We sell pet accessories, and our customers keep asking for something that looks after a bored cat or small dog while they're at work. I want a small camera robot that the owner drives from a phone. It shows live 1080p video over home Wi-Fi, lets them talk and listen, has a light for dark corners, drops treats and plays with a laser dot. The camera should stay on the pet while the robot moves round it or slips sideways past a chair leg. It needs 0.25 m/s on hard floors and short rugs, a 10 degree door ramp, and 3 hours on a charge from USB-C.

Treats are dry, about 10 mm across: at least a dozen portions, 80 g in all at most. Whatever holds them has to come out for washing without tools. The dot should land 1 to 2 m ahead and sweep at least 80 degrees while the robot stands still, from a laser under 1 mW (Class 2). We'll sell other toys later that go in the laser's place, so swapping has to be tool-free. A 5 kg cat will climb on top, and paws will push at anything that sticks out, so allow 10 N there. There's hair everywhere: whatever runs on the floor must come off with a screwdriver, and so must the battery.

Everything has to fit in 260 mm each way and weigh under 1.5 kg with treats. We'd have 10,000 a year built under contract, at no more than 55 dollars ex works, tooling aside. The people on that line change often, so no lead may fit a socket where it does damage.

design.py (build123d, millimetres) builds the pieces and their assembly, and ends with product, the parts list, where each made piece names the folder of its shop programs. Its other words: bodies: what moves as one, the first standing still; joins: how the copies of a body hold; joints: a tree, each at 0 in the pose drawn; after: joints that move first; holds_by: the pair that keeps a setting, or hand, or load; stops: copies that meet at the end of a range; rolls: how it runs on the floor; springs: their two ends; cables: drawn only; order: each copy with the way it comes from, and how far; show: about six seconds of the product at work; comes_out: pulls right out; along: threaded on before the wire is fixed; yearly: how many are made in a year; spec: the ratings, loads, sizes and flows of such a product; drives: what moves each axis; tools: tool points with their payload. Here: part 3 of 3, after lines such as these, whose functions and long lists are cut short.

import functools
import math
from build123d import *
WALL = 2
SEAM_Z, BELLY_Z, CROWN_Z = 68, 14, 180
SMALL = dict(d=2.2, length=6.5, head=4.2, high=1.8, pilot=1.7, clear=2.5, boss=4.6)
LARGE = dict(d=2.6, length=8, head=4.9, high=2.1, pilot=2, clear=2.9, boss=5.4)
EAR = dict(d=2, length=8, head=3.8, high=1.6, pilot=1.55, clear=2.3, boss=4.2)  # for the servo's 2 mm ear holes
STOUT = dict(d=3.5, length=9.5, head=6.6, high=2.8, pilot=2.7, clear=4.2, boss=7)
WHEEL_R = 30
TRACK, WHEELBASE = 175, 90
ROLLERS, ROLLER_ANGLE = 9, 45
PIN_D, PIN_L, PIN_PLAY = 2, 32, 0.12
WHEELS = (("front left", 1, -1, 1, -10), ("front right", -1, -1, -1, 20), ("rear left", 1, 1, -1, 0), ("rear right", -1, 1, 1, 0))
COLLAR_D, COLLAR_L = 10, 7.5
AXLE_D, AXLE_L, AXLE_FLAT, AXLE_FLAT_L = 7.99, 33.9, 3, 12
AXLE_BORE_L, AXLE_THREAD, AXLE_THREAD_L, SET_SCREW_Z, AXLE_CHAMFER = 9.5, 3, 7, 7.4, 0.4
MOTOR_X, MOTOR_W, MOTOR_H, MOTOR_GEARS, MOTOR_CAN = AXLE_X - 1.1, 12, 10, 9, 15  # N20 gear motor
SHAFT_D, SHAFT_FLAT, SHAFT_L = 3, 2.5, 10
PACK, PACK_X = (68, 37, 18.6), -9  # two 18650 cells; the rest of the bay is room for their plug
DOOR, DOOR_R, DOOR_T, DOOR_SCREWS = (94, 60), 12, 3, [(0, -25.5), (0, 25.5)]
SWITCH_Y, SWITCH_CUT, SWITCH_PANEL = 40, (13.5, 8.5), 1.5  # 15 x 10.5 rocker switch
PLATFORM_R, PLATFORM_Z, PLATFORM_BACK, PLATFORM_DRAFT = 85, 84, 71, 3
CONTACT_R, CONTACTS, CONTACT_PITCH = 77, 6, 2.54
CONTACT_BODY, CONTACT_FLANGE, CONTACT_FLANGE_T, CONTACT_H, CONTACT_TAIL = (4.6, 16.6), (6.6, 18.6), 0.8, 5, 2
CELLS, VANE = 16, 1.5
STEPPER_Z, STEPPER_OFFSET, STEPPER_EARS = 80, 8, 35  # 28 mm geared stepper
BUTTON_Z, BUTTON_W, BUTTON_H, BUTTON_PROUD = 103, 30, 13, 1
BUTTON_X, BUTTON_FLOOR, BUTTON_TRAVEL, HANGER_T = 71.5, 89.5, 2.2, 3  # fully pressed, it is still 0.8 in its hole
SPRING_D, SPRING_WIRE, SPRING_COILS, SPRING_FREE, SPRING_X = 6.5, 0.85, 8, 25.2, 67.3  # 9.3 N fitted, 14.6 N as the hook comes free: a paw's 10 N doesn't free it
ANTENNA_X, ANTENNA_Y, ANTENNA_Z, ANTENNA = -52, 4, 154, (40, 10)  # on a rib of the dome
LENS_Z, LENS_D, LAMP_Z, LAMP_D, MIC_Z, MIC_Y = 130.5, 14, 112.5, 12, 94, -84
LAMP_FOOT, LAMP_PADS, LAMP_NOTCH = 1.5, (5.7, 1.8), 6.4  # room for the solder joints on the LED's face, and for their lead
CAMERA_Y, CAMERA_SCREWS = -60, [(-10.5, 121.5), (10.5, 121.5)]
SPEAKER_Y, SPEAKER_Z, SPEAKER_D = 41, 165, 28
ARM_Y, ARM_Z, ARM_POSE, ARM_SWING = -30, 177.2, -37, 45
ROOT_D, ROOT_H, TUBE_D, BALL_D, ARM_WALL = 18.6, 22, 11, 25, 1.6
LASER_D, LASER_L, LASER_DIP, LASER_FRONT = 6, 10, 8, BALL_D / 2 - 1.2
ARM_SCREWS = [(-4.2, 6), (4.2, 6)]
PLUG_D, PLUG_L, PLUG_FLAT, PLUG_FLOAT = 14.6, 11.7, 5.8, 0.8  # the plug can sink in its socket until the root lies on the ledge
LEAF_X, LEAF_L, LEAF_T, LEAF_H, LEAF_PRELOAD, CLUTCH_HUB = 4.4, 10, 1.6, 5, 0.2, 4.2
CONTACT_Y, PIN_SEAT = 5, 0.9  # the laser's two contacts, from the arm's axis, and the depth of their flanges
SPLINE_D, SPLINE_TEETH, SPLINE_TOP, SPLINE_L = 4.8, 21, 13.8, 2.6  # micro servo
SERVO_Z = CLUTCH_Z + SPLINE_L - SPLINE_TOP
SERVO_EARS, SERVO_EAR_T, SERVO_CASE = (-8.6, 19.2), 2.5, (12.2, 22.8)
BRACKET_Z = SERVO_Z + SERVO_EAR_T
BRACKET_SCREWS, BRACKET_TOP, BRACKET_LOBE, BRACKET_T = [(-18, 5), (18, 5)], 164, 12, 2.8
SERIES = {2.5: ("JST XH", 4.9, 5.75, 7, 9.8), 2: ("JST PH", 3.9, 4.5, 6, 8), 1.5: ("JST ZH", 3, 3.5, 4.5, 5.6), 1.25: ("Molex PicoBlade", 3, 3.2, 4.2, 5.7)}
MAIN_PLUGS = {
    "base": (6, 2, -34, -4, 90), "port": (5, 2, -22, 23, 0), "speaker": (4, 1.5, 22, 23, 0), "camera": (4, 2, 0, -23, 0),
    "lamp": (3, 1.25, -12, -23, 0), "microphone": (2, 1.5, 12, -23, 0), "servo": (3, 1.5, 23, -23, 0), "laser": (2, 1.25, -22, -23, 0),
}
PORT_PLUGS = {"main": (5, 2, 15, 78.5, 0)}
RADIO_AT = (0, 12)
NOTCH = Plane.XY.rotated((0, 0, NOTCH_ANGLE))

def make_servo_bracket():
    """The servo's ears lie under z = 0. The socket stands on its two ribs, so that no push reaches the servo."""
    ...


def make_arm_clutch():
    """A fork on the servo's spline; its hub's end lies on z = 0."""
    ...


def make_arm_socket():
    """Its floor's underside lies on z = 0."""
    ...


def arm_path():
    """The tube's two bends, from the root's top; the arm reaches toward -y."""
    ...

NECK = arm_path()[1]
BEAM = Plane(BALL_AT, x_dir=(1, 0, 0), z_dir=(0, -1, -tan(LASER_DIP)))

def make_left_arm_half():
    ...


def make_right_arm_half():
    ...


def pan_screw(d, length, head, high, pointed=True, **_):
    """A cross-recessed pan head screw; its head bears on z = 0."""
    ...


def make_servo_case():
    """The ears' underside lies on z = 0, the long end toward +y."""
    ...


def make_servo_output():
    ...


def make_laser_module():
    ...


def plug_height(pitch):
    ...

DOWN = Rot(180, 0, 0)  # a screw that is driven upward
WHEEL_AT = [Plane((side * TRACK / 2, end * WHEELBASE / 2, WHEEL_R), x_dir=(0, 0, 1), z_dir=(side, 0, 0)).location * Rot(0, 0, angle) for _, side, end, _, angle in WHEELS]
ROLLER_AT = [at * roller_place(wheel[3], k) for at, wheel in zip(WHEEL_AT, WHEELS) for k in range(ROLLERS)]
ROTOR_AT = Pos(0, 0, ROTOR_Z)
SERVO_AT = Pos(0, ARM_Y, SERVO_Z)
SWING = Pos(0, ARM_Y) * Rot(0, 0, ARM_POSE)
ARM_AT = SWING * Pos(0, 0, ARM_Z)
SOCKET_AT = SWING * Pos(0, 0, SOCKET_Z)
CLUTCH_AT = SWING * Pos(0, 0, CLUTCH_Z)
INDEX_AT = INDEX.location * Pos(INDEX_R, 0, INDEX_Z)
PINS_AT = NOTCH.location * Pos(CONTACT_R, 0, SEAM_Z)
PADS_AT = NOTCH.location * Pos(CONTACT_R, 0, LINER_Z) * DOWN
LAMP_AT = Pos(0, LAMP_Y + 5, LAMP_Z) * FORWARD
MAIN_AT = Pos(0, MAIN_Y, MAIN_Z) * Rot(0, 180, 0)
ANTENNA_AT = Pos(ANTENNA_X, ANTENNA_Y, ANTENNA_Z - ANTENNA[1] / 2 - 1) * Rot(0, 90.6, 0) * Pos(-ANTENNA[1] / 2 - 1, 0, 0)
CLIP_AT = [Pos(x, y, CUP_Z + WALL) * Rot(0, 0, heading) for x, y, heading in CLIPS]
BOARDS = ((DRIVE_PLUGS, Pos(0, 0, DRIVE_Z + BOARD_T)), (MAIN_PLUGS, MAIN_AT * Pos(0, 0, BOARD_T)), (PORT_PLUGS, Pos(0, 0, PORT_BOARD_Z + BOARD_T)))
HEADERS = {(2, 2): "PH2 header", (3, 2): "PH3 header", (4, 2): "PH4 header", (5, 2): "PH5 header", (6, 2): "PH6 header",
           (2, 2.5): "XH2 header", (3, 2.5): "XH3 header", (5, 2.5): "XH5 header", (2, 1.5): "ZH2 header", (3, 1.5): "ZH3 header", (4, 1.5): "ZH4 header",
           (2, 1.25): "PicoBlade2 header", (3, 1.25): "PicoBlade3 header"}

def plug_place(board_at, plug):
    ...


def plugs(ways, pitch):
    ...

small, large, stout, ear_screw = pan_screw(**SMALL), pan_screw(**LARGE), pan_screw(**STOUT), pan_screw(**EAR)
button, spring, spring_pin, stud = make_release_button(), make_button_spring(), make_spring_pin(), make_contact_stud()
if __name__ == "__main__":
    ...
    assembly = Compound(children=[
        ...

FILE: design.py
        *plugs(6, 2),  # PH6 header
        *plugs(2, 2.5),  # XH2 header
        *plugs(3, 2.5),  # XH3 header
        *plugs(5, 2.5),  # XH5 header
        *plugs(2, 1.5),  # ZH2 header
        *plugs(3, 1.5),  # ZH3 header
        *plugs(4, 1.5),  # ZH4 header
        *plugs(2, 1.25),  # PicoBlade2 header
        *plugs(3, 1.25),  # PicoBlade3 header
        Pos(0, ARM_Y, BRACKET_Z) * make_servo_bracket(),  # Servo bracket-1
        *[Pos(x, ARM_Y + y, BRACKET_TOP - WALL) * DOWN * large for x, y in BRACKET_SCREWS],  # Bracket screw
        SERVO_AT * make_servo_case(),  # Servo case-1
        *[SERVO_AT * Pos(0, y) * DOWN * ear_screw for y in SERVO_EARS],  # Servo screw
        SWING * Pos(0, 0, SERVO_Z) * make_servo_output(),  # Servo output-1
        SOCKET_AT * make_arm_socket(),  # Arm socket-1
        CLUTCH_AT * make_arm_clutch(),  # Arm clutch-1
        CLUTCH_AT * Pos(0, 0, CLUTCH_HUB) * pan_screw(2, 5, 4, 1.6, False),  # Socket screw, locking patch-1
        *[SOCKET_AT * Pos(0, y) * spring_pin for y in (-CONTACT_Y, CONTACT_Y)],  # Spring pin
        ARM_AT * make_left_arm_half(),  # Left arm half-1
        ARM_AT * make_right_arm_half(),  # Right arm half-1
        *[ARM_AT * Pos(1.6, y, z) * Rot(0, 90, 0) * small for y, z in ARM_SCREWS],  # Arm screw
        *[ARM_AT * Pos(0, y, -PLUG_L) * stud for y in (-CONTACT_Y, CONTACT_Y)],  # Contact stud
        ARM_AT * BEAM.location * Pos(0, 0, LASER_FRONT) * make_laser_module(),  # Laser module-1
    ])


# ================================================================ product
def copies(name, first, last=None):
    return [f"{name}-{k}" for k in range(first, (last or first) + 1)]


def point(place, x=0, y=0, z=0):
    return [round(v, 3) for v in (place * Pos(x, y, z)).position]


def way(place, x=0, y=0, z=1):
    return [round(v, 5) for v in (place * Pos(x, y, z)).position - place.position]


def made(name, material, finish, **more):
    return {name: {"folder": name.lower().replace(" ", "_"), "material": material, "finish": finish, **more}}


def bought(name, sold_as, material, finish, grams, **more):
    return {name: {"bought": sold_as, "material": material, "finish": finish, "grams": grams, **more}}


def screws(screw, *names):
    return {f"{name} screw": {"bought": f"TAPPING {screw['d']}x{screw['length']}"} for name in names}


def put(names, come_from=None, travel=40, **more):
    names = [names] if isinstance(names, str) else names
    return {"put": names, **({"from": list(come_from), "travel": travel} if come_from else {}), **more}


def plug_copy(board, name):
    """The copy that is this header of that board."""
    kind = BOARDS[board][0][name][:2]
    earlier = [(b, n) for b, (table, _) in enumerate(BOARDS) for n, plug in table.items() if plug[:2] == kind]
    return f"{HEADERS[kind]}-{earlier.index((board, name)) + 1}"


def cable(d, finish, *points):
    """Points are (body, place, direction)."""
    return {"d": d, "finish": f"{finish} plastic", "through": [[body, list(at), list(heading)] for body, at, heading in points]}


def lead(d, colours, board, plug, across, *points):
    """Cores side by side, from terminals that lie across apart, through points (place, direction) to their plug on a board; the first colour goes to its pin 1, and spare ways stay empty at its end."""
    table, board_at = BOARDS[board]
    (ways, pitch, *_), place = table[plug], plug_place(board_at, table[plug])
    cores = colours.split()
    points = [*points, (point(place, (len(cores) - ways) * pitch / 2, z=plug_height(pitch)), way(place, z=-1))]
    headings, row = [Vector(heading).normalized() for _, heading in points], Vector(way(place, pitch, 0, 0))
    steps = [Vector(across)]
    for before, after in zip(headings, headings[1:]):  # the lead stays flat through its bends
        steps.append(steps[-1] - (before + after) * (steps[-1].dot(after) / (1 + before.dot(after))))
    twist = math.degrees(math.atan2(steps[-1].cross(row).dot(headings[-1]), steps[-1].dot(row))) / (len(points) - 1)  # toward its plug's row
    steps[1:] = [*(steps[k].rotate(Axis((0, 0, 0), headings[k]), k * twist).normalized() * 1.15 * d for k in range(1, len(points) - 1)), row]
    return [cable(d, colour, *(("dome" if board else "chassis", point(Pos(Vector(at) + step * (k - (len(cores) - 1) / 2))), heading) for (at, heading), step in zip(points, steps)))
            for k, colour in enumerate(cores)]


ABOVE, BELOW, FRONT, BACK = (0, 0, 1), (0, 0, -1), (0, -1, 0), (0, 1, 0)
WHITE, BLACK = "#eceef0 plastic", "#1c1c1e plastic"
N20 = "micro metal gear motor N20, 6 V, 100 rpm"
STEPPER = "28BYJ-48 geared stepper motor, 5 V, 1:64"
SERVO = "hobby servo micro 13 g, metal gears, 0.18 N m, with potentiometer"
CAMERA = "full-speed USB camera module 1080p with H.264 encoder, 2 Mbit/s, and M12 lens, 5 V 1 W"
HUBS = [[f"{'Right' if hand > 0 else 'Left'} hand {half} hub-{1 + (end > 0)}" for half in ("inner", "outer")] for _, _, end, hand, _ in WHEELS]
ON_BOARD = [[plug_copy(b, name) for name in table] for b, (table, _) in enumerate(BOARDS)]
BATTERY_HEADER = plug_copy(0, "battery")
ROLLER_NUMBERS = [range(1 + w * ROLLERS, 1 + (w + 1) * ROLLERS) for w in range(len(WHEELS))]
UNLATCHED = {"left latch": BUTTON_TRAVEL, "right latch": BUTTON_TRAVEL}
ARM_SIDE = way(ARM_AT, 1, 0, 0)


def wheel_steps(w):
    """Builds one wheel aside, and its drive in the bowl."""
    n, (name, side, *_) = w + 1, WHEELS[w]
    out = (side, 0, 0)
    bearing = lambda k: [f"Bearing outer ring-{k}", f"Bearing inner ring-{k}"]
    drive = [put(bearing(2 * n - 1), ABOVE, 50),
             put(f"Axle-{n}", path=[[-side * 30, 0, 0], [0, 0, 50]]),
             put(bearing(2 * n), path=[[-side * 6, 0, 0], [0, 0, 50]]),
             put([f"Gear motor-{n}", f"Gear motor shaft-{n}"], path=[[-side * 10, 0, 0], [0, 0, 50]]),
             put(f"Set screw, locking patch-{n}", way(WHEEL_AT[w], 1, 0, 0), 15)]
    onto_pin = lambda k: way(ROLLER_AT[k - 1])
    wheel = [*({"group": f"roller {k}", "steps": [put(f"Roller core-{k}"), put(f"Roller-{k}", onto_pin(k), 35)]} for k in ROLLER_NUMBERS[w]),
             {"group": f"{name} wheel", "steps": [put(HUBS[w][0]), *(put(f"Roller pin-{k}", onto_pin(k), 10) for k in ROLLER_NUMBERS[w]),
                                                   *(put(f"@roller {k}", onto_pin(k), 32) for k in ROLLER_NUMBERS[w]),
                                                   put(HUBS[w][1], out, 30), put(copies("Hub screw", 3 * w + 1, 3 * n), out, 25)]},
             put(f"@{name} wheel", out, 40), put(f"Hub cap-{n}", out, 20), put(f"Axle screw, locking patch-{n}", out, 25)]
    return drive, wheel


def motor_lead(name, side, end):
    y, tags = end * WHEELBASE / 2, MOTOR_X - MOTOR_GEARS - MOTOR_CAN - 3
    return lead(1, PAIR, 0, name, (0, 8, 0), ((side * tags, y, WHEEL_R), (-side, 0, 0)), ((side * (tags - 6), y - end, 38), ABOVE),
                ((side * 21, end * 40, 54), ABOVE), ((side * 23, end * 32.5, 61.5), (0, -end, 0)))


PAIR, SIX = "red black", "black green blue white orange red"
LEFT, RIGHT = (1, 0, 0), (-1, 0, 0)
CONTACT_ROW = way(NOTCH.location, 0, CONTACT_PITCH, 0)
LAMP_TAGS = point(LAMP_AT, LAMP_PADS[0] + 0.6, 0, 0.7)
TAILS = -CONTACT_H - CONTACT_TAIL
LASER_PLUG = MAIN_PLUGS["laser"]


def through_clip(n):
    return point(CLIP_AT[n], z=5.5), way(CLIP_AT[n], 1, 0, 0)


# Leads from the deck to the drive board lie in loops: they are plugged in while the two are still apart. The dome's own leads are plugged in while it is open.
# Only two run from the liner to the main board. Their clips keep them from the wells and the buttons, and their loops let the liner stand on edge on the dome's rim.
LEADS = [
    *(motor_lead(name, side, end) for name, side, end, *_ in WHEELS),
    lead(1.4, "black yellow red", 0, "battery", (0, 2.5, 0), ((PACK_X + PACK[0] / 2, 0, BELLY_Z + DOOR_T + PACK[2] / 2), LEFT), ((32, 0, 25.8), LEFT)),
    lead(1.4, "red red", 0, "switch", (5, 0, 0), ((2.5, SWITCH_Y, BELLY_Z + 16.5), ABOVE), ((8, 41, 55), ABOVE), ((12, 33, 64), FRONT)),
    lead(0.9, "blue pink yellow orange red", 0, "stepper", (-1.1, 0, 0), ((0, STEPPER_OFFSET + 17, STEPPER_Z - 5), BACK), ((-18, 44, 75), RIGHT), ((-44, 18, 75), FRONT),
         ((-34, 4, 73), LEFT), ((-25, 22, 69), BACK), ((-17, 42, 67), LEFT), ((-9, 32, 64), (0, -1, -0.3))),
    lead(0.9, "white black red", 0, "index", way(INDEX_AT, 0, -1.8, 0), (point(INDEX_AT, 4), BELOW), ((24, -8, 70), (1, 0.6, 0)), ((36, 16, 69), BACK), ((45, 30, 69), LEFT),
         ((54, 12, 68), FRONT), ((30, -16, 63), RIGHT), ((4, -19, 62), (-1, -0.6, 0))),
    lead(1, SIX, 0, "dome", CONTACT_ROW, (point(PINS_AT, z=TAILS), BELOW), ((-58, -35, 53.5), (0.3, 1, -0.1)), ((-60, -8, 50), BACK),
         ((-60, 18, 53), (0, 1, 0.2)), ((-51, 30, 60), (1, 0, 0.6)), ((-42, 15, 65), FRONT)),

    lead(1, SIX, 1, "base", CONTACT_ROW, (point(PADS_AT, z=TAILS), ABOVE), ((-60, -43, 104), (0.1, 0.15, 1)), through_clip(0), ((-22, 6, 117), (0.2, 1, 0)),
         ((-4, 28, 118), LEFT), ((16, 4, 118), (0.3, -1, 0)), ((34, -14, 119), LEFT), ((44, 4, 123), (-0.2, 1, 0.4))),
    lead(1.1, "orange black blue white green", 1, "port", (2, 0, 0), (point(BOARDS[2][1], *PORT_PLUGS["main"][2:4], 8), ABOVE), ((21, 73, 108), (0.2, -0.3, 1)), through_clip(1),
         ((6, 22, 125), (-1, -0.6, 0.1)), ((-26, 12, 127), RIGHT), ((-44, 28, 127), BACK), ((-22, 42, 127), LEFT), ((10, 44, 129), (1, 0.1, 0.2))),
    lead(0.9, "black red", 1, "speaker", (-2.7, 0, 0), ((0, SPEAKER_Y + 9, SPEAKER_Z - 3.1), BELOW), ((-8, 53, 156), (-1, 0.3, -0.3)), ((-19, 58, 145), (-0.3, 0, -1)), ((-22, 52, 135.7), FRONT)),
    lead(0.6, "red white green black", 1, "camera", (-1.5, 0, 0), ((0, CAMERA_Y + 1.2, LENS_Z - 8), BACK), ((12, -44, 124), (0.6, 1, 0.1)), ((13, -16, 128), (-0.1, 1, 0.1)),
         ((4, -3, 135), (-0.6, 0.6, 0.6))),
    lead(0.8, PAIR, 1, "lamp", (0, 0, -2 * LAMP_PADS[1]), (LAMP_TAGS, LEFT), ((14, LAMP_TAGS[1] + 0.5, LAMP_Z), (1, 0.2, 0)), ((22, -62, 115), (0.2, 1, 0.3)), ((21, -40, 125), (0, 1, 0.3)),
         ((20, -14, 131), (-0.1, 1, 0.2)), ((14, -2, 137), (-0.5, 0.5, 0.8))),
    lead(0.8, PAIR, 1, "microphone", (-2.2, 0, 0), ((0, MIC_Y + 2.4, MIC_Z), BACK), ((-8, -74, 96), (-1, 0.2, 0.5)), ((-20, -67, 111), (-0.1, 0.4, 1)),
         ((-21, -44, 124), (0.1, 1, 0.3)), ((-14, -10, 133), (0.2, 1, 0.3))),
    lead(1, "orange red brown", 1, "servo", (1.1, 0, 0), ((0, ARM_Y - 6.1, SERVO_Z - 12), FRONT), ((-8, -44, 128), (-1, -0.2, 0.4)), ((-24, -38, 133), (-0.7, 1, 0.1)),
         ((-26, -12, 133), (0.1, 1, 0))),
    [cable(0.7, colour, ("arm", point(SOCKET_AT, 0, y, -1.6), way(SOCKET_AT, *heading)), *(("arm", point(SOCKET_AT, *at, -1.6), way(SOCKET_AT, 0, 1, 0)) for at in onward),
           ("dome", (y / 5, -4, 160), BACK), ("dome", (16, 12 - y / 5, 160), LEFT), ("dome", (27 - y / 5, 1, 159), FRONT),
           ("dome", (26 - y / 5, -11 + y / 5, 149), BELOW), ("dome", (23 - y / 5, -6, 139), BACK),
           ("dome", point(BOARDS[1][1], LASER_PLUG[2] + math.copysign(LASER_PLUG[1] / 2, y), LASER_PLUG[3], plug_height(LASER_PLUG[1])), ABOVE))
     for colour, y, heading, onward in (("red", -CONTACT_Y, RIGHT, [(-6.3, 0), (-1, 12)]), ("black", CONTACT_Y, BACK, [(0, 12)]))],  # a slack loop over the main board
]

product = {
    "name": "Pet companion camera robot on four mecanum wheels",
    "yearly": 10000,
    "pieces": {
        # Deck, liner, rotor, its cap and the chute touch the treats, and are moulded in a food grade.
        **made("Bowl", "ABS", WHITE), **made("Deck", "ABS", WHITE), **made("Battery door", "ABS", WHITE), **made("Motor clamp", "ABS", "grey plastic"),
        **made("Axle", "brass C360", "brass", threads=[
            {"male": False, "d": AXLE_THREAD, "pitch": 0.5, "from": [0, 0, AXLE_L], "to": [0, 0, AXLE_L - AXLE_THREAD_L]},
            {"male": False, "d": AXLE_THREAD, "pitch": 0.5, "from": [COLLAR_D / 2, 0, SET_SCREW_Z], "to": [SHAFT_D / 2, 0, SET_SCREW_Z]}]),
        **made("Right hand inner hub", "ABS", BLACK), **made("Right hand outer hub", "ABS", BLACK),
        **made("Left hand inner hub", "ABS", BLACK), **made("Left hand outer hub", "ABS", BLACK),
        **made("Hub cap", "ABS", "chrome"), **made("Roller core", "PP", BLACK), **made("Roller", "TPE", "black rubber"),
        **made("Left chute half", "ABS", BLACK), **made("Right chute half", "ABS", BLACK),
        **made("Carousel rotor", "ABS", BLACK), **made("Carousel cap", "ABS", BLACK),
        **made("Dome", "ABS", WHITE), **made("Liner", "ABS", WHITE), **made("Release button", "ABS", WHITE), **made("Button spring", "stainless steel 304", "steel"),
        **made("Face panel", "PC", BLACK), **made("Camera surround", "ABS", BLACK), **made("Lamp lens", "acrylic", "clear"),
        **made("Servo bracket", "ABS", "grey plastic"), **made("Arm socket", "acetal (POM)", WHITE), **made("Arm clutch", "acetal (POM)", WHITE, flexible=True),
        **made("Left arm half", "ABS", WHITE), **made("Right arm half", "ABS", WHITE),
        **made("Drive board", "FR4", "green"), **made("Main board", "FR4", "green"), **made("Port board", "FR4", "green"),
        **screws(SMALL, "Drive board", "Hub", "Index", "Carousel", "Surround", "Camera", "Main board", "Port board", "Arm"), **screws(EAR, "Servo"),
        **screws(LARGE, "Door", "Clamp", "Deck", "Chute", "Liner", "Face", "Bracket"), **screws(STOUT, "Stepper"),
        "Axle screw, locking patch": {"bought": "ISO7045 M3x16"}, "Socket screw, locking patch": {"bought": "ISO7045 M2x5"}, "Set screw, locking patch": {"bought": "ISO4026 M3x4"},
        "Roller pin": {"bought": f"ISO2338 {PIN_D}x{PIN_L}", "finish": "blackened steel"},
        "Bearing outer ring": {"bought": "BEARING 688"}, "Bearing inner ring": {"bought": "BEARING 688"},
        **bought("Gear motor", N20, "steel", "zinc steel", 8.5), **bought("Gear motor shaft", N20, "steel", "steel", 1.5),
        **bought("Stepper motor", STEPPER, "zinc steel", "zinc steel", 40), **bought("Stepper shaft", STEPPER, "steel", "steel", 2),
        **bought("Servo case", SERVO, "pa6, glass-filled", "black plastic", 12.7),
        **bought("Servo output", SERVO, "brass", "brass", 0.7, threads=[{"male": False, "d": 2, "pitch": 0.4, "from": [0, 0, SPLINE_TOP], "to": [0, 0, SPLINE_TOP - 4]}]),
        **bought("Battery pack", "lithium-ion battery pack, two 18650 cells, 7.4 V 2.6 Ah, with protection board and thermistor", "cells in shrink sleeve", "blue plastic", 98),
        **bought("Battery pad", "self-adhesive foam pad 40 x 16 x 3", "foam", "black", 0.1),
        **bought("Power switch", "KCD11 snap-in rocker switch, 1-pole, 3 A", "pa6", "black plastic", 2),
        **bought("Index switch", "slotted optical home switch, 5 mm gap, 3.3 V, with three leads", "pc", "black plastic", 1),
        **bought("Spring contacts", "spring-loaded pogo pin connector, 6-way, 2.54 mm, 2 mm stroke, 2 A", "brass in nylon", "gold", 0.8),
        **bought("Contact pads", "pogo pad connector, 6-way, 2.54 mm, 2 A", "brass in nylon", "gold", 0.8),
        **bought("Camera module", CAMERA, "board and lens", "black plastic", 8), **bought("Camera glass", CAMERA, "glass", "#232a3d plastic", 0.1),
        **bought("Lamp", "white LED 0.2 W on a round aluminium board, 16 mm", "aluminium", "aluminium", 0.7),
        **bought("Microphone", "electret microphone 6022 with solder pads", "aluminium", "black", 0.2),
        **bought("Speaker", "mylar-cone loudspeaker, 28 mm, 8 ohm 0.5 W", "steel", "zinc steel", 5),
        **bought("Antenna", "self-adhesive foil antenna 2.4 GHz with U.FL lead", "polyimide", "black", 0.6),
        **bought("Cable clip", "self-adhesive cable clip 13 x 13", "nylon", WHITE, 0.4),
        **bought("Charging socket", "USB-C receptacle, 6 pins, 5 V 3 A", "stainless steel", "steel", 0.6),
        **bought("Spring pin", "spring-loaded pogo pin with barbed barrel and solder tail, 1 A", "brass", "gold", 0.06),
        **bought("Contact stud", "pogo target pin with solder tail, 1 A", "brass", "gold", 0.04),
        **bought("Laser module", "red laser module 650 nm, under 1 mW, 5 V, 6 x 10", "brass", "brass", 1.5),
        **{name: {"bought": f"{SERIES[pitch][0]} header with plug, {ways}-way", "material": "nylon", "finish": "#f1ead6 plastic", "grams": (0.15 if pitch >= 2 else 0.06) * ways}
           for (ways, pitch), name in HEADERS.items()},
    },
    "bodies": {
        "chassis": ["Bowl-1"],
        **{f"{name} wheel": [*HUBS[w], *(f"{piece}-{w + 1}" for piece in ("Gear motor shaft", "Axle", "Set screw, locking patch", "Hub cap", "Axle screw, locking patch")),
                             *copies("Bearing inner ring", 2 * w + 1, 2 * w + 2), *copies("Hub screw", 3 * w + 1, 3 * w + 3),
                             *(f"Roller pin-{k}" for k in ROLLER_NUMBERS[w])] for w, (name, *_) in enumerate(WHEELS)},
        **{f"roller {k}": [f"Roller-{k}", f"Roller core-{k}"] for numbers in ROLLER_NUMBERS for k in numbers},
        "carousel": ["Carousel rotor-1", "Carousel cap-1", "Stepper shaft-1", *copies("Carousel screw", 1, 3)],
        "dome": ["Dome-1", "Liner-1", *copies("Liner screw", 1, 5), "Contact pads-1", *copies("Cable clip", 1, 2), *copies("Button spring", 1, 2),
                 "Face panel-1", *copies("Face screw", 1, 2),
                 "Camera surround-1", *copies("Surround screw", 1, 2), "Camera module-1", "Camera glass-1", *copies("Camera screw", 1, 2), "Lamp lens-1", "Lamp-1",
                 "Microphone-1", "Speaker-1", "Main board-1", *copies("Main board screw", 1, 4), "Antenna-1", "Port board-1", *copies("Port board screw", 1, 2),
                 "Charging socket-1", *ON_BOARD[1], *ON_BOARD[2], "Servo bracket-1", *copies("Bracket screw", 1, 2), "Servo case-1", *copies("Servo screw", 1, 2)],
        "left button": ["Release button-1"],
        "right button": ["Release button-2"],
        "arm": ["Arm socket-1", "Arm clutch-1", "Servo output-1", "Socket screw, locking patch-1", *copies("Spring pin", 1, 2), "Left arm half-1", "Right arm half-1",
                *copies("Arm screw", 1, 2), *copies("Contact stud", 1, 2), "Laser module-1"],
    },
    "joins": [
        *([f"Roller-{k}", f"Roller core-{k}", "overmould"] for numbers in ROLLER_NUMBERS for k in numbers),
        *([f"Roller pin-{k}", HUBS[w][0], "press"] for w, numbers in enumerate(ROLLER_NUMBERS) for k in numbers),
        *([plug, board, "solder"] for board, on in zip(("Drive board-1", "Main board-1", "Port board-1"), ON_BOARD) for plug in on),
        ["Charging socket-1", "Port board-1", "solder"],
        ["Left chute half-1", "Right chute half-1", "weld"],
        ["Power switch-1", "Bowl-1", "snap"], ["Battery pad-1", "Bowl-1", "glue"],
        ["Spring contacts-1", "Deck-1", "glue"], ["Contact pads-1", "Liner-1", "glue"],
        ["Lamp-1", "Camera surround-1", "glue"], ["Camera glass-1", "Camera module-1", "glue"],  # the glass comes bonded in its lens
        ["Microphone-1", "Face panel-1", "glue"], ["Speaker-1", "Dome-1", "glue"], ["Antenna-1", "Dome-1", "glue"],
        ["Cable clip-1", "Liner-1", "glue"], ["Cable clip-2", "Liner-1", "glue"], ["Arm clutch-1", "Arm socket-1", "clamp"],
        ["Spring pin-1", "Arm socket-1", "press"], ["Spring pin-2", "Arm socket-1", "press"],
        ["Left arm half-1", "Right arm half-1", "glue"], ["Left arm half-1", "Arm socket-1", "snap"], ["Right arm half-1", "Arm socket-1", "snap"],
    ],
    "joints": [
        *({"name": f"{name} wheel", "type": "hinge", "on": "chassis", "moves": f"{name} wheel", "at": point(at), "axis": [1, 0, 0]} for (name, *_), at in zip(WHEELS, WHEEL_AT)),
        *({"name": f"roller {k}", "type": "hinge", "on": f"{name} wheel", "moves": f"roller {k}", "at": point(ROLLER_AT[k - 1]), "axis": way(ROLLER_AT[k - 1])}
          for (name, *_), numbers in zip(WHEELS, ROLLER_NUMBERS) for k in numbers),
        {"name": "carousel", "type": "hinge", "on": "chassis", "moves": "carousel", "at": point(ROTOR_AT), "axis": [0, 0, 1]},
        {"name": "dome lift", "type": "slide", "on": "chassis", "moves": "dome", "at": [0, 0, SEAM_Z], "axis": [0, 0, 1], "range": [0, 70],
         "comes_out": True, "after": UNLATCHED, "holds_by": ["Release button-1", "Deck-1"]},
        *({"name": f"{name} latch", "type": "slide", "on": "dome", "moves": f"{name} button", "at": [side * BUTTON_FLOOR, 0, BUTTON_Z], "axis": [-side, 0, 0],
           "range": [0, BUTTON_TRAVEL]} for name, side in (("left", 1), ("right", -1))),
        {"name": "arm swing", "type": "hinge", "on": "dome", "moves": "arm", "at": point(ARM_AT), "axis": [0, 0, 1], "range": [-ARM_SWING - ARM_POSE, ARM_SWING - ARM_POSE]},
    ],
    "stops": [{"joint": f"{name} latch", "at": at, "between": [f"Release button-{n}", other]}
              for n, name in ((1, "left"), (2, "right")) for at, other in ((0, "Dome-1"), (BUTTON_TRAVEL, "Liner-1"))],
    "springs": [{"copy": f"Button spring-{n}", "from": ["dome", [side * SPRING_X, 0, BUTTON_Z]], "to": [f"{name} button", [side * BUTTON_FLOOR, 0, BUTTON_Z]]}
                for n, name, side in ((1, "left", 1), (2, "right", -1))],
    "rolls": {"along": list(FRONT), "wheels": [[f"{name} wheel", *(f"Roller-{k}" for k in numbers)] for (name, *_), numbers in zip(WHEELS, ROLLER_NUMBERS)]},
    "drives": [
        *({"joint": f"{name} wheel", "by": [f"Gear motor-{w + 1}", f"Gear motor shaft-{w + 1}"], "rated": 0.03, "peak": 0.12, "speed": 600} for w, (name, *_) in enumerate(WHEELS)),
        {"joint": "carousel", "by": ["Stepper motor-1", "Stepper shaft-1"], "rated": 0.034, "peak": 0.034, "speed": 90},
        {"joint": "arm swing", "by": ["Servo case-1", "Servo output-1"], "rated": 0.06, "peak": 0.18, "speed": 180},
    ],
    "tools": [{"on": "Deck-1", "at": [0, 0, PLATFORM_Z], "payload_kg": 0.08},  # the treats lie on the well's floor
              {"on": "Laser module-1", "at": point(ARM_AT * BEAM.location, z=BALL_D / 2 - 1), "payload_kg": 0}],
    # Rails
    #   7.4 V, 3 A at most: battery pack > fuse > the charger's power path > power switch; feeds two DRV8833 bridges and the step-down converter. The switch cuts every drive.
    #   5 V, 2 A: converter on the drive board; stepper 0.2 A, and through the spring contacts servo 0.8 A, camera 0.2 A, radio, amplifier, lamp and laser.
    #     A load switch with a soft start and a 1.8 A limit feeds the contacts, and only while the dome is seated.
    #   3.3 V: a regulator on the drive board (20 mA) and one on the main board (0.35 A).
    #   USB 5 V, 1.5 A: charging socket > port lead > main board > contacts > charger on the drive board > load and battery pack.
    #   The six contacts: ground, one-wire serial link, charger status, dome seated, USB 5 V, 5 V.
    # Drivers and inputs
    #   Gear motors, 0.4 A each at stall: DRV8833, pulsed to a mean of 6 V at most, a two-core lead each; the bridge brakes by shorting.
    #     Its shunts limit the current to 0.4 A, and tell the controller of a stalled wheel, which it stops after a second.
    #   Stepper: ULN2003, five-core lead. Index switch: controller input, with a MOSFET that turns it off in standby, three-core lead.
    #   Servo with its potentiometer: pulse output of the main board, three-core lead. Laser and lamp: MOSFETs on the main board, two-core leads.
    #   Camera: USB of the radio module, four-core lead. Microphone and speaker: amplifiers on the main board, two-core leads.
    #   The main board's two-core leads end in four different plugs, so none can be swapped: speaker ZH4, lamp PicoBlade3, microphone ZH2, laser PicoBlade2.
    #   These and the servo's ZH3 fit no header in the base.
    #   Charging lamp (from the charger), status lamp and reset key (main board): five-core port lead. There are no brakes, wheel encoders, fans or stop button.
    "cables": [
        *(core for cores in LEADS for core in cores),
        cable(1.1, "black", ("dome", point(ANTENNA_AT, 2, ANTENNA[0] / 2 - 2, 0.3), (1, 0, -0.6)), ("dome", (-40, 27, 145), (1, 0.6, -0.3)),
              ("dome", (-20, 37, 144), (1, 0.3, 0.1)), ("dome", point(MAIN_AT, 6, RADIO_AT[1] + 7, 4), (0.5, 0, 1))),
        *(cable(0.9, colour, ("arm", point(ARM_AT, 0, y, 4.4 - PLUG_L), ABOVE), ("arm", point(ARM_AT, y / 9, 0, 5), way(ARM_AT)),
                *(("arm", point(ARM_AT * plane.location, y / 9), way(ARM_AT * plane.location)) for plane in (*(arc[0] for arc in arm_path()[0]), NECK)),
                ("arm", point(ARM_AT * BEAM.location, y / 9, 0, LASER_FRONT - LASER_L), way(ARM_AT * BEAM.location)))
          for colour, y in (("red", -CONTACT_Y), ("black", CONTACT_Y))),
    ],
    "order": [
        {"group": "base", "steps": [
            put("Bowl-1"),
            *(step for w in range(len(WHEELS)) for step in wheel_steps(w)[0]),
            put(copies("Motor clamp", 1, 4), ABOVE), put(copies("Clamp screw", 1, 8), ABOVE),
            put("Power switch-1", BELOW, 20),
            {"group": "drive board", "steps": [
                put("Drive board-1"), put([plug for plug in ON_BOARD[0] if plug != BATTERY_HEADER], ABOVE, 15), put(BATTERY_HEADER, BELOW, 15)]},
            put("@drive board", ABOVE), put(copies("Drive board screw", 1, 4), ABOVE),
            {"group": "chute", "steps": [put("Left chute half-1"), put("Right chute half-1", (-1, 0, 0), 20)]},
            {"group": "deck", "steps": [
                put("Deck-1"), put("Index switch-1", BELOW), put("Index screw-1", BELOW), put(["Stepper motor-1", "Stepper shaft-1"], BELOW, 50), put(copies("Stepper screw", 1, 2), BELOW),
                put("@chute", BELOW), put(copies("Chute screw", 1, 2), BELOW), put("Spring contacts-1", ABOVE, 45)]},
            put("@deck", ABOVE, 45), put(copies("Deck screw", 1, 4), ABOVE, 70),
            put("Battery pad-1", BELOW, 30), put("Battery pack-1", BELOW, 30), put("Battery door-1", BELOW, 10), put(copies("Door screw", 1, 2), BELOW, 15),
            *(step for w in range(len(WHEELS)) for step in wheel_steps(w)[1]),
            {"group": "rotor", "steps": [put("Carousel rotor-1"), put("Carousel cap-1", ABOVE, 10), put(copies("Carousel screw", 1, 3), ABOVE, 15)]},
            put("@rotor", ABOVE, 35)]},
        {"group": "camera", "steps": [
            put("Camera surround-1"), put("Lamp lens-1", BACK, 25), put("Lamp-1", BACK, 25), put(["Camera module-1", "Camera glass-1"], BACK, 25), put(copies("Camera screw", 1, 2), BACK, 15)]},
        {"group": "face", "steps": [put("Face panel-1"), put("Microphone-1", BACK), put("@camera", BACK), put(copies("Surround screw", 1, 2), BACK, 30)]},
        {"group": "socket", "steps": [put("Arm socket-1"), put(copies("Spring pin", 1, 2), ABOVE, 20)]},
        {"group": "servo", "steps": [
            put("Servo bracket-1"), put(["Servo case-1", "Servo output-1"], BELOW), put(copies("Servo screw", 1, 2), BELOW, 30),
            put("Arm clutch-1", ABOVE, 20), put("Socket screw, locking patch-1", ABOVE, 25), put("@socket", ABOVE, 15)]},
        {"group": "main board", "steps": [put("Main board-1"), put(ON_BOARD[1], BELOW, 15)]},
        {"group": "port board", "steps": [put("Port board-1"), put([*ON_BOARD[2], "Charging socket-1"], ABOVE, 15)]},
        {"group": "liner", "steps": [
            put("Liner-1"), put("Contact pads-1", BELOW, 20), put(copies("Cable clip", 1, 2), ABOVE),
            put("@port board", ABOVE, 80), put(copies("Port board screw", 1, 2), ABOVE, 80)]},
        {"group": "dome", "steps": [
            put("Dome-1"), put("@face", path=[[0, 4, 0], [0, 0, -100]]), put(copies("Face screw", 1, 2), BELOW, 95), put("Speaker-1", BELOW, 100),
            put("@servo", BELOW, 115), put(copies("Bracket screw", 1, 2), BELOW, 105),
            put("Antenna-1", path=[[2, 0, 0], [0, 0, -95]]), put("@main board", BELOW, 95), put(copies("Main board screw", 1, 4), BELOW, 95),
            *(step for n, side in ((1, 1), (2, -1)) for step in (
                put(f"Release button-{n}", path=[[-side * 8, 0, 0], [0, 0, -45]]), put(f"Button spring-{n}", path=[[-side * 20, 0, 0], [0, 0, -45]]))),
            put("@liner", BELOW, 90), put(copies("Liner screw", 1, 5), BELOW, 90)]},
        put("@dome"),
        put("@base", BELOW, 50, aside={"Release button-1": [-BUTTON_TRAVEL, 0, 0], "Release button-2": [BUTTON_TRAVEL, 0, 0]}),
        {"group": "arm", "steps": [
            put("Right arm half-1"), put([*copies("Contact stud", 1, 2), "Laser module-1"], ARM_SIDE, 15), put("Left arm half-1", ARM_SIDE, 15), put(copies("Arm screw", 1, 2), ARM_SIDE, 20)]},
        put("@arm", ABOVE, 15),
    ],
    "show": [
        {"move": {"roll": 200}, "seconds": 1.4},
        {"light": True, "move": {"arm swing": ARM_SWING - ARM_POSE}, "seconds": 0.9},
        {"move": {"arm swing": 0}, "seconds": 0.8},
        {"move": UNLATCHED, "seconds": 0.3},
        {"move": {"dome lift": 70}, "seconds": 0.7},
        {"move": {"carousel": 4 * 360 / CELLS}, "seconds": 1.2},
        {"move": {"dome lift": 0}, "seconds": 0.6},
        {"move": {"left latch": 0, "right latch": 0, "roll": 0}, "seconds": 1.2},
    ],
    "spec": {"grams": 1200, "volts": 7.4, "watts": 5, "run_hours": 3},
}
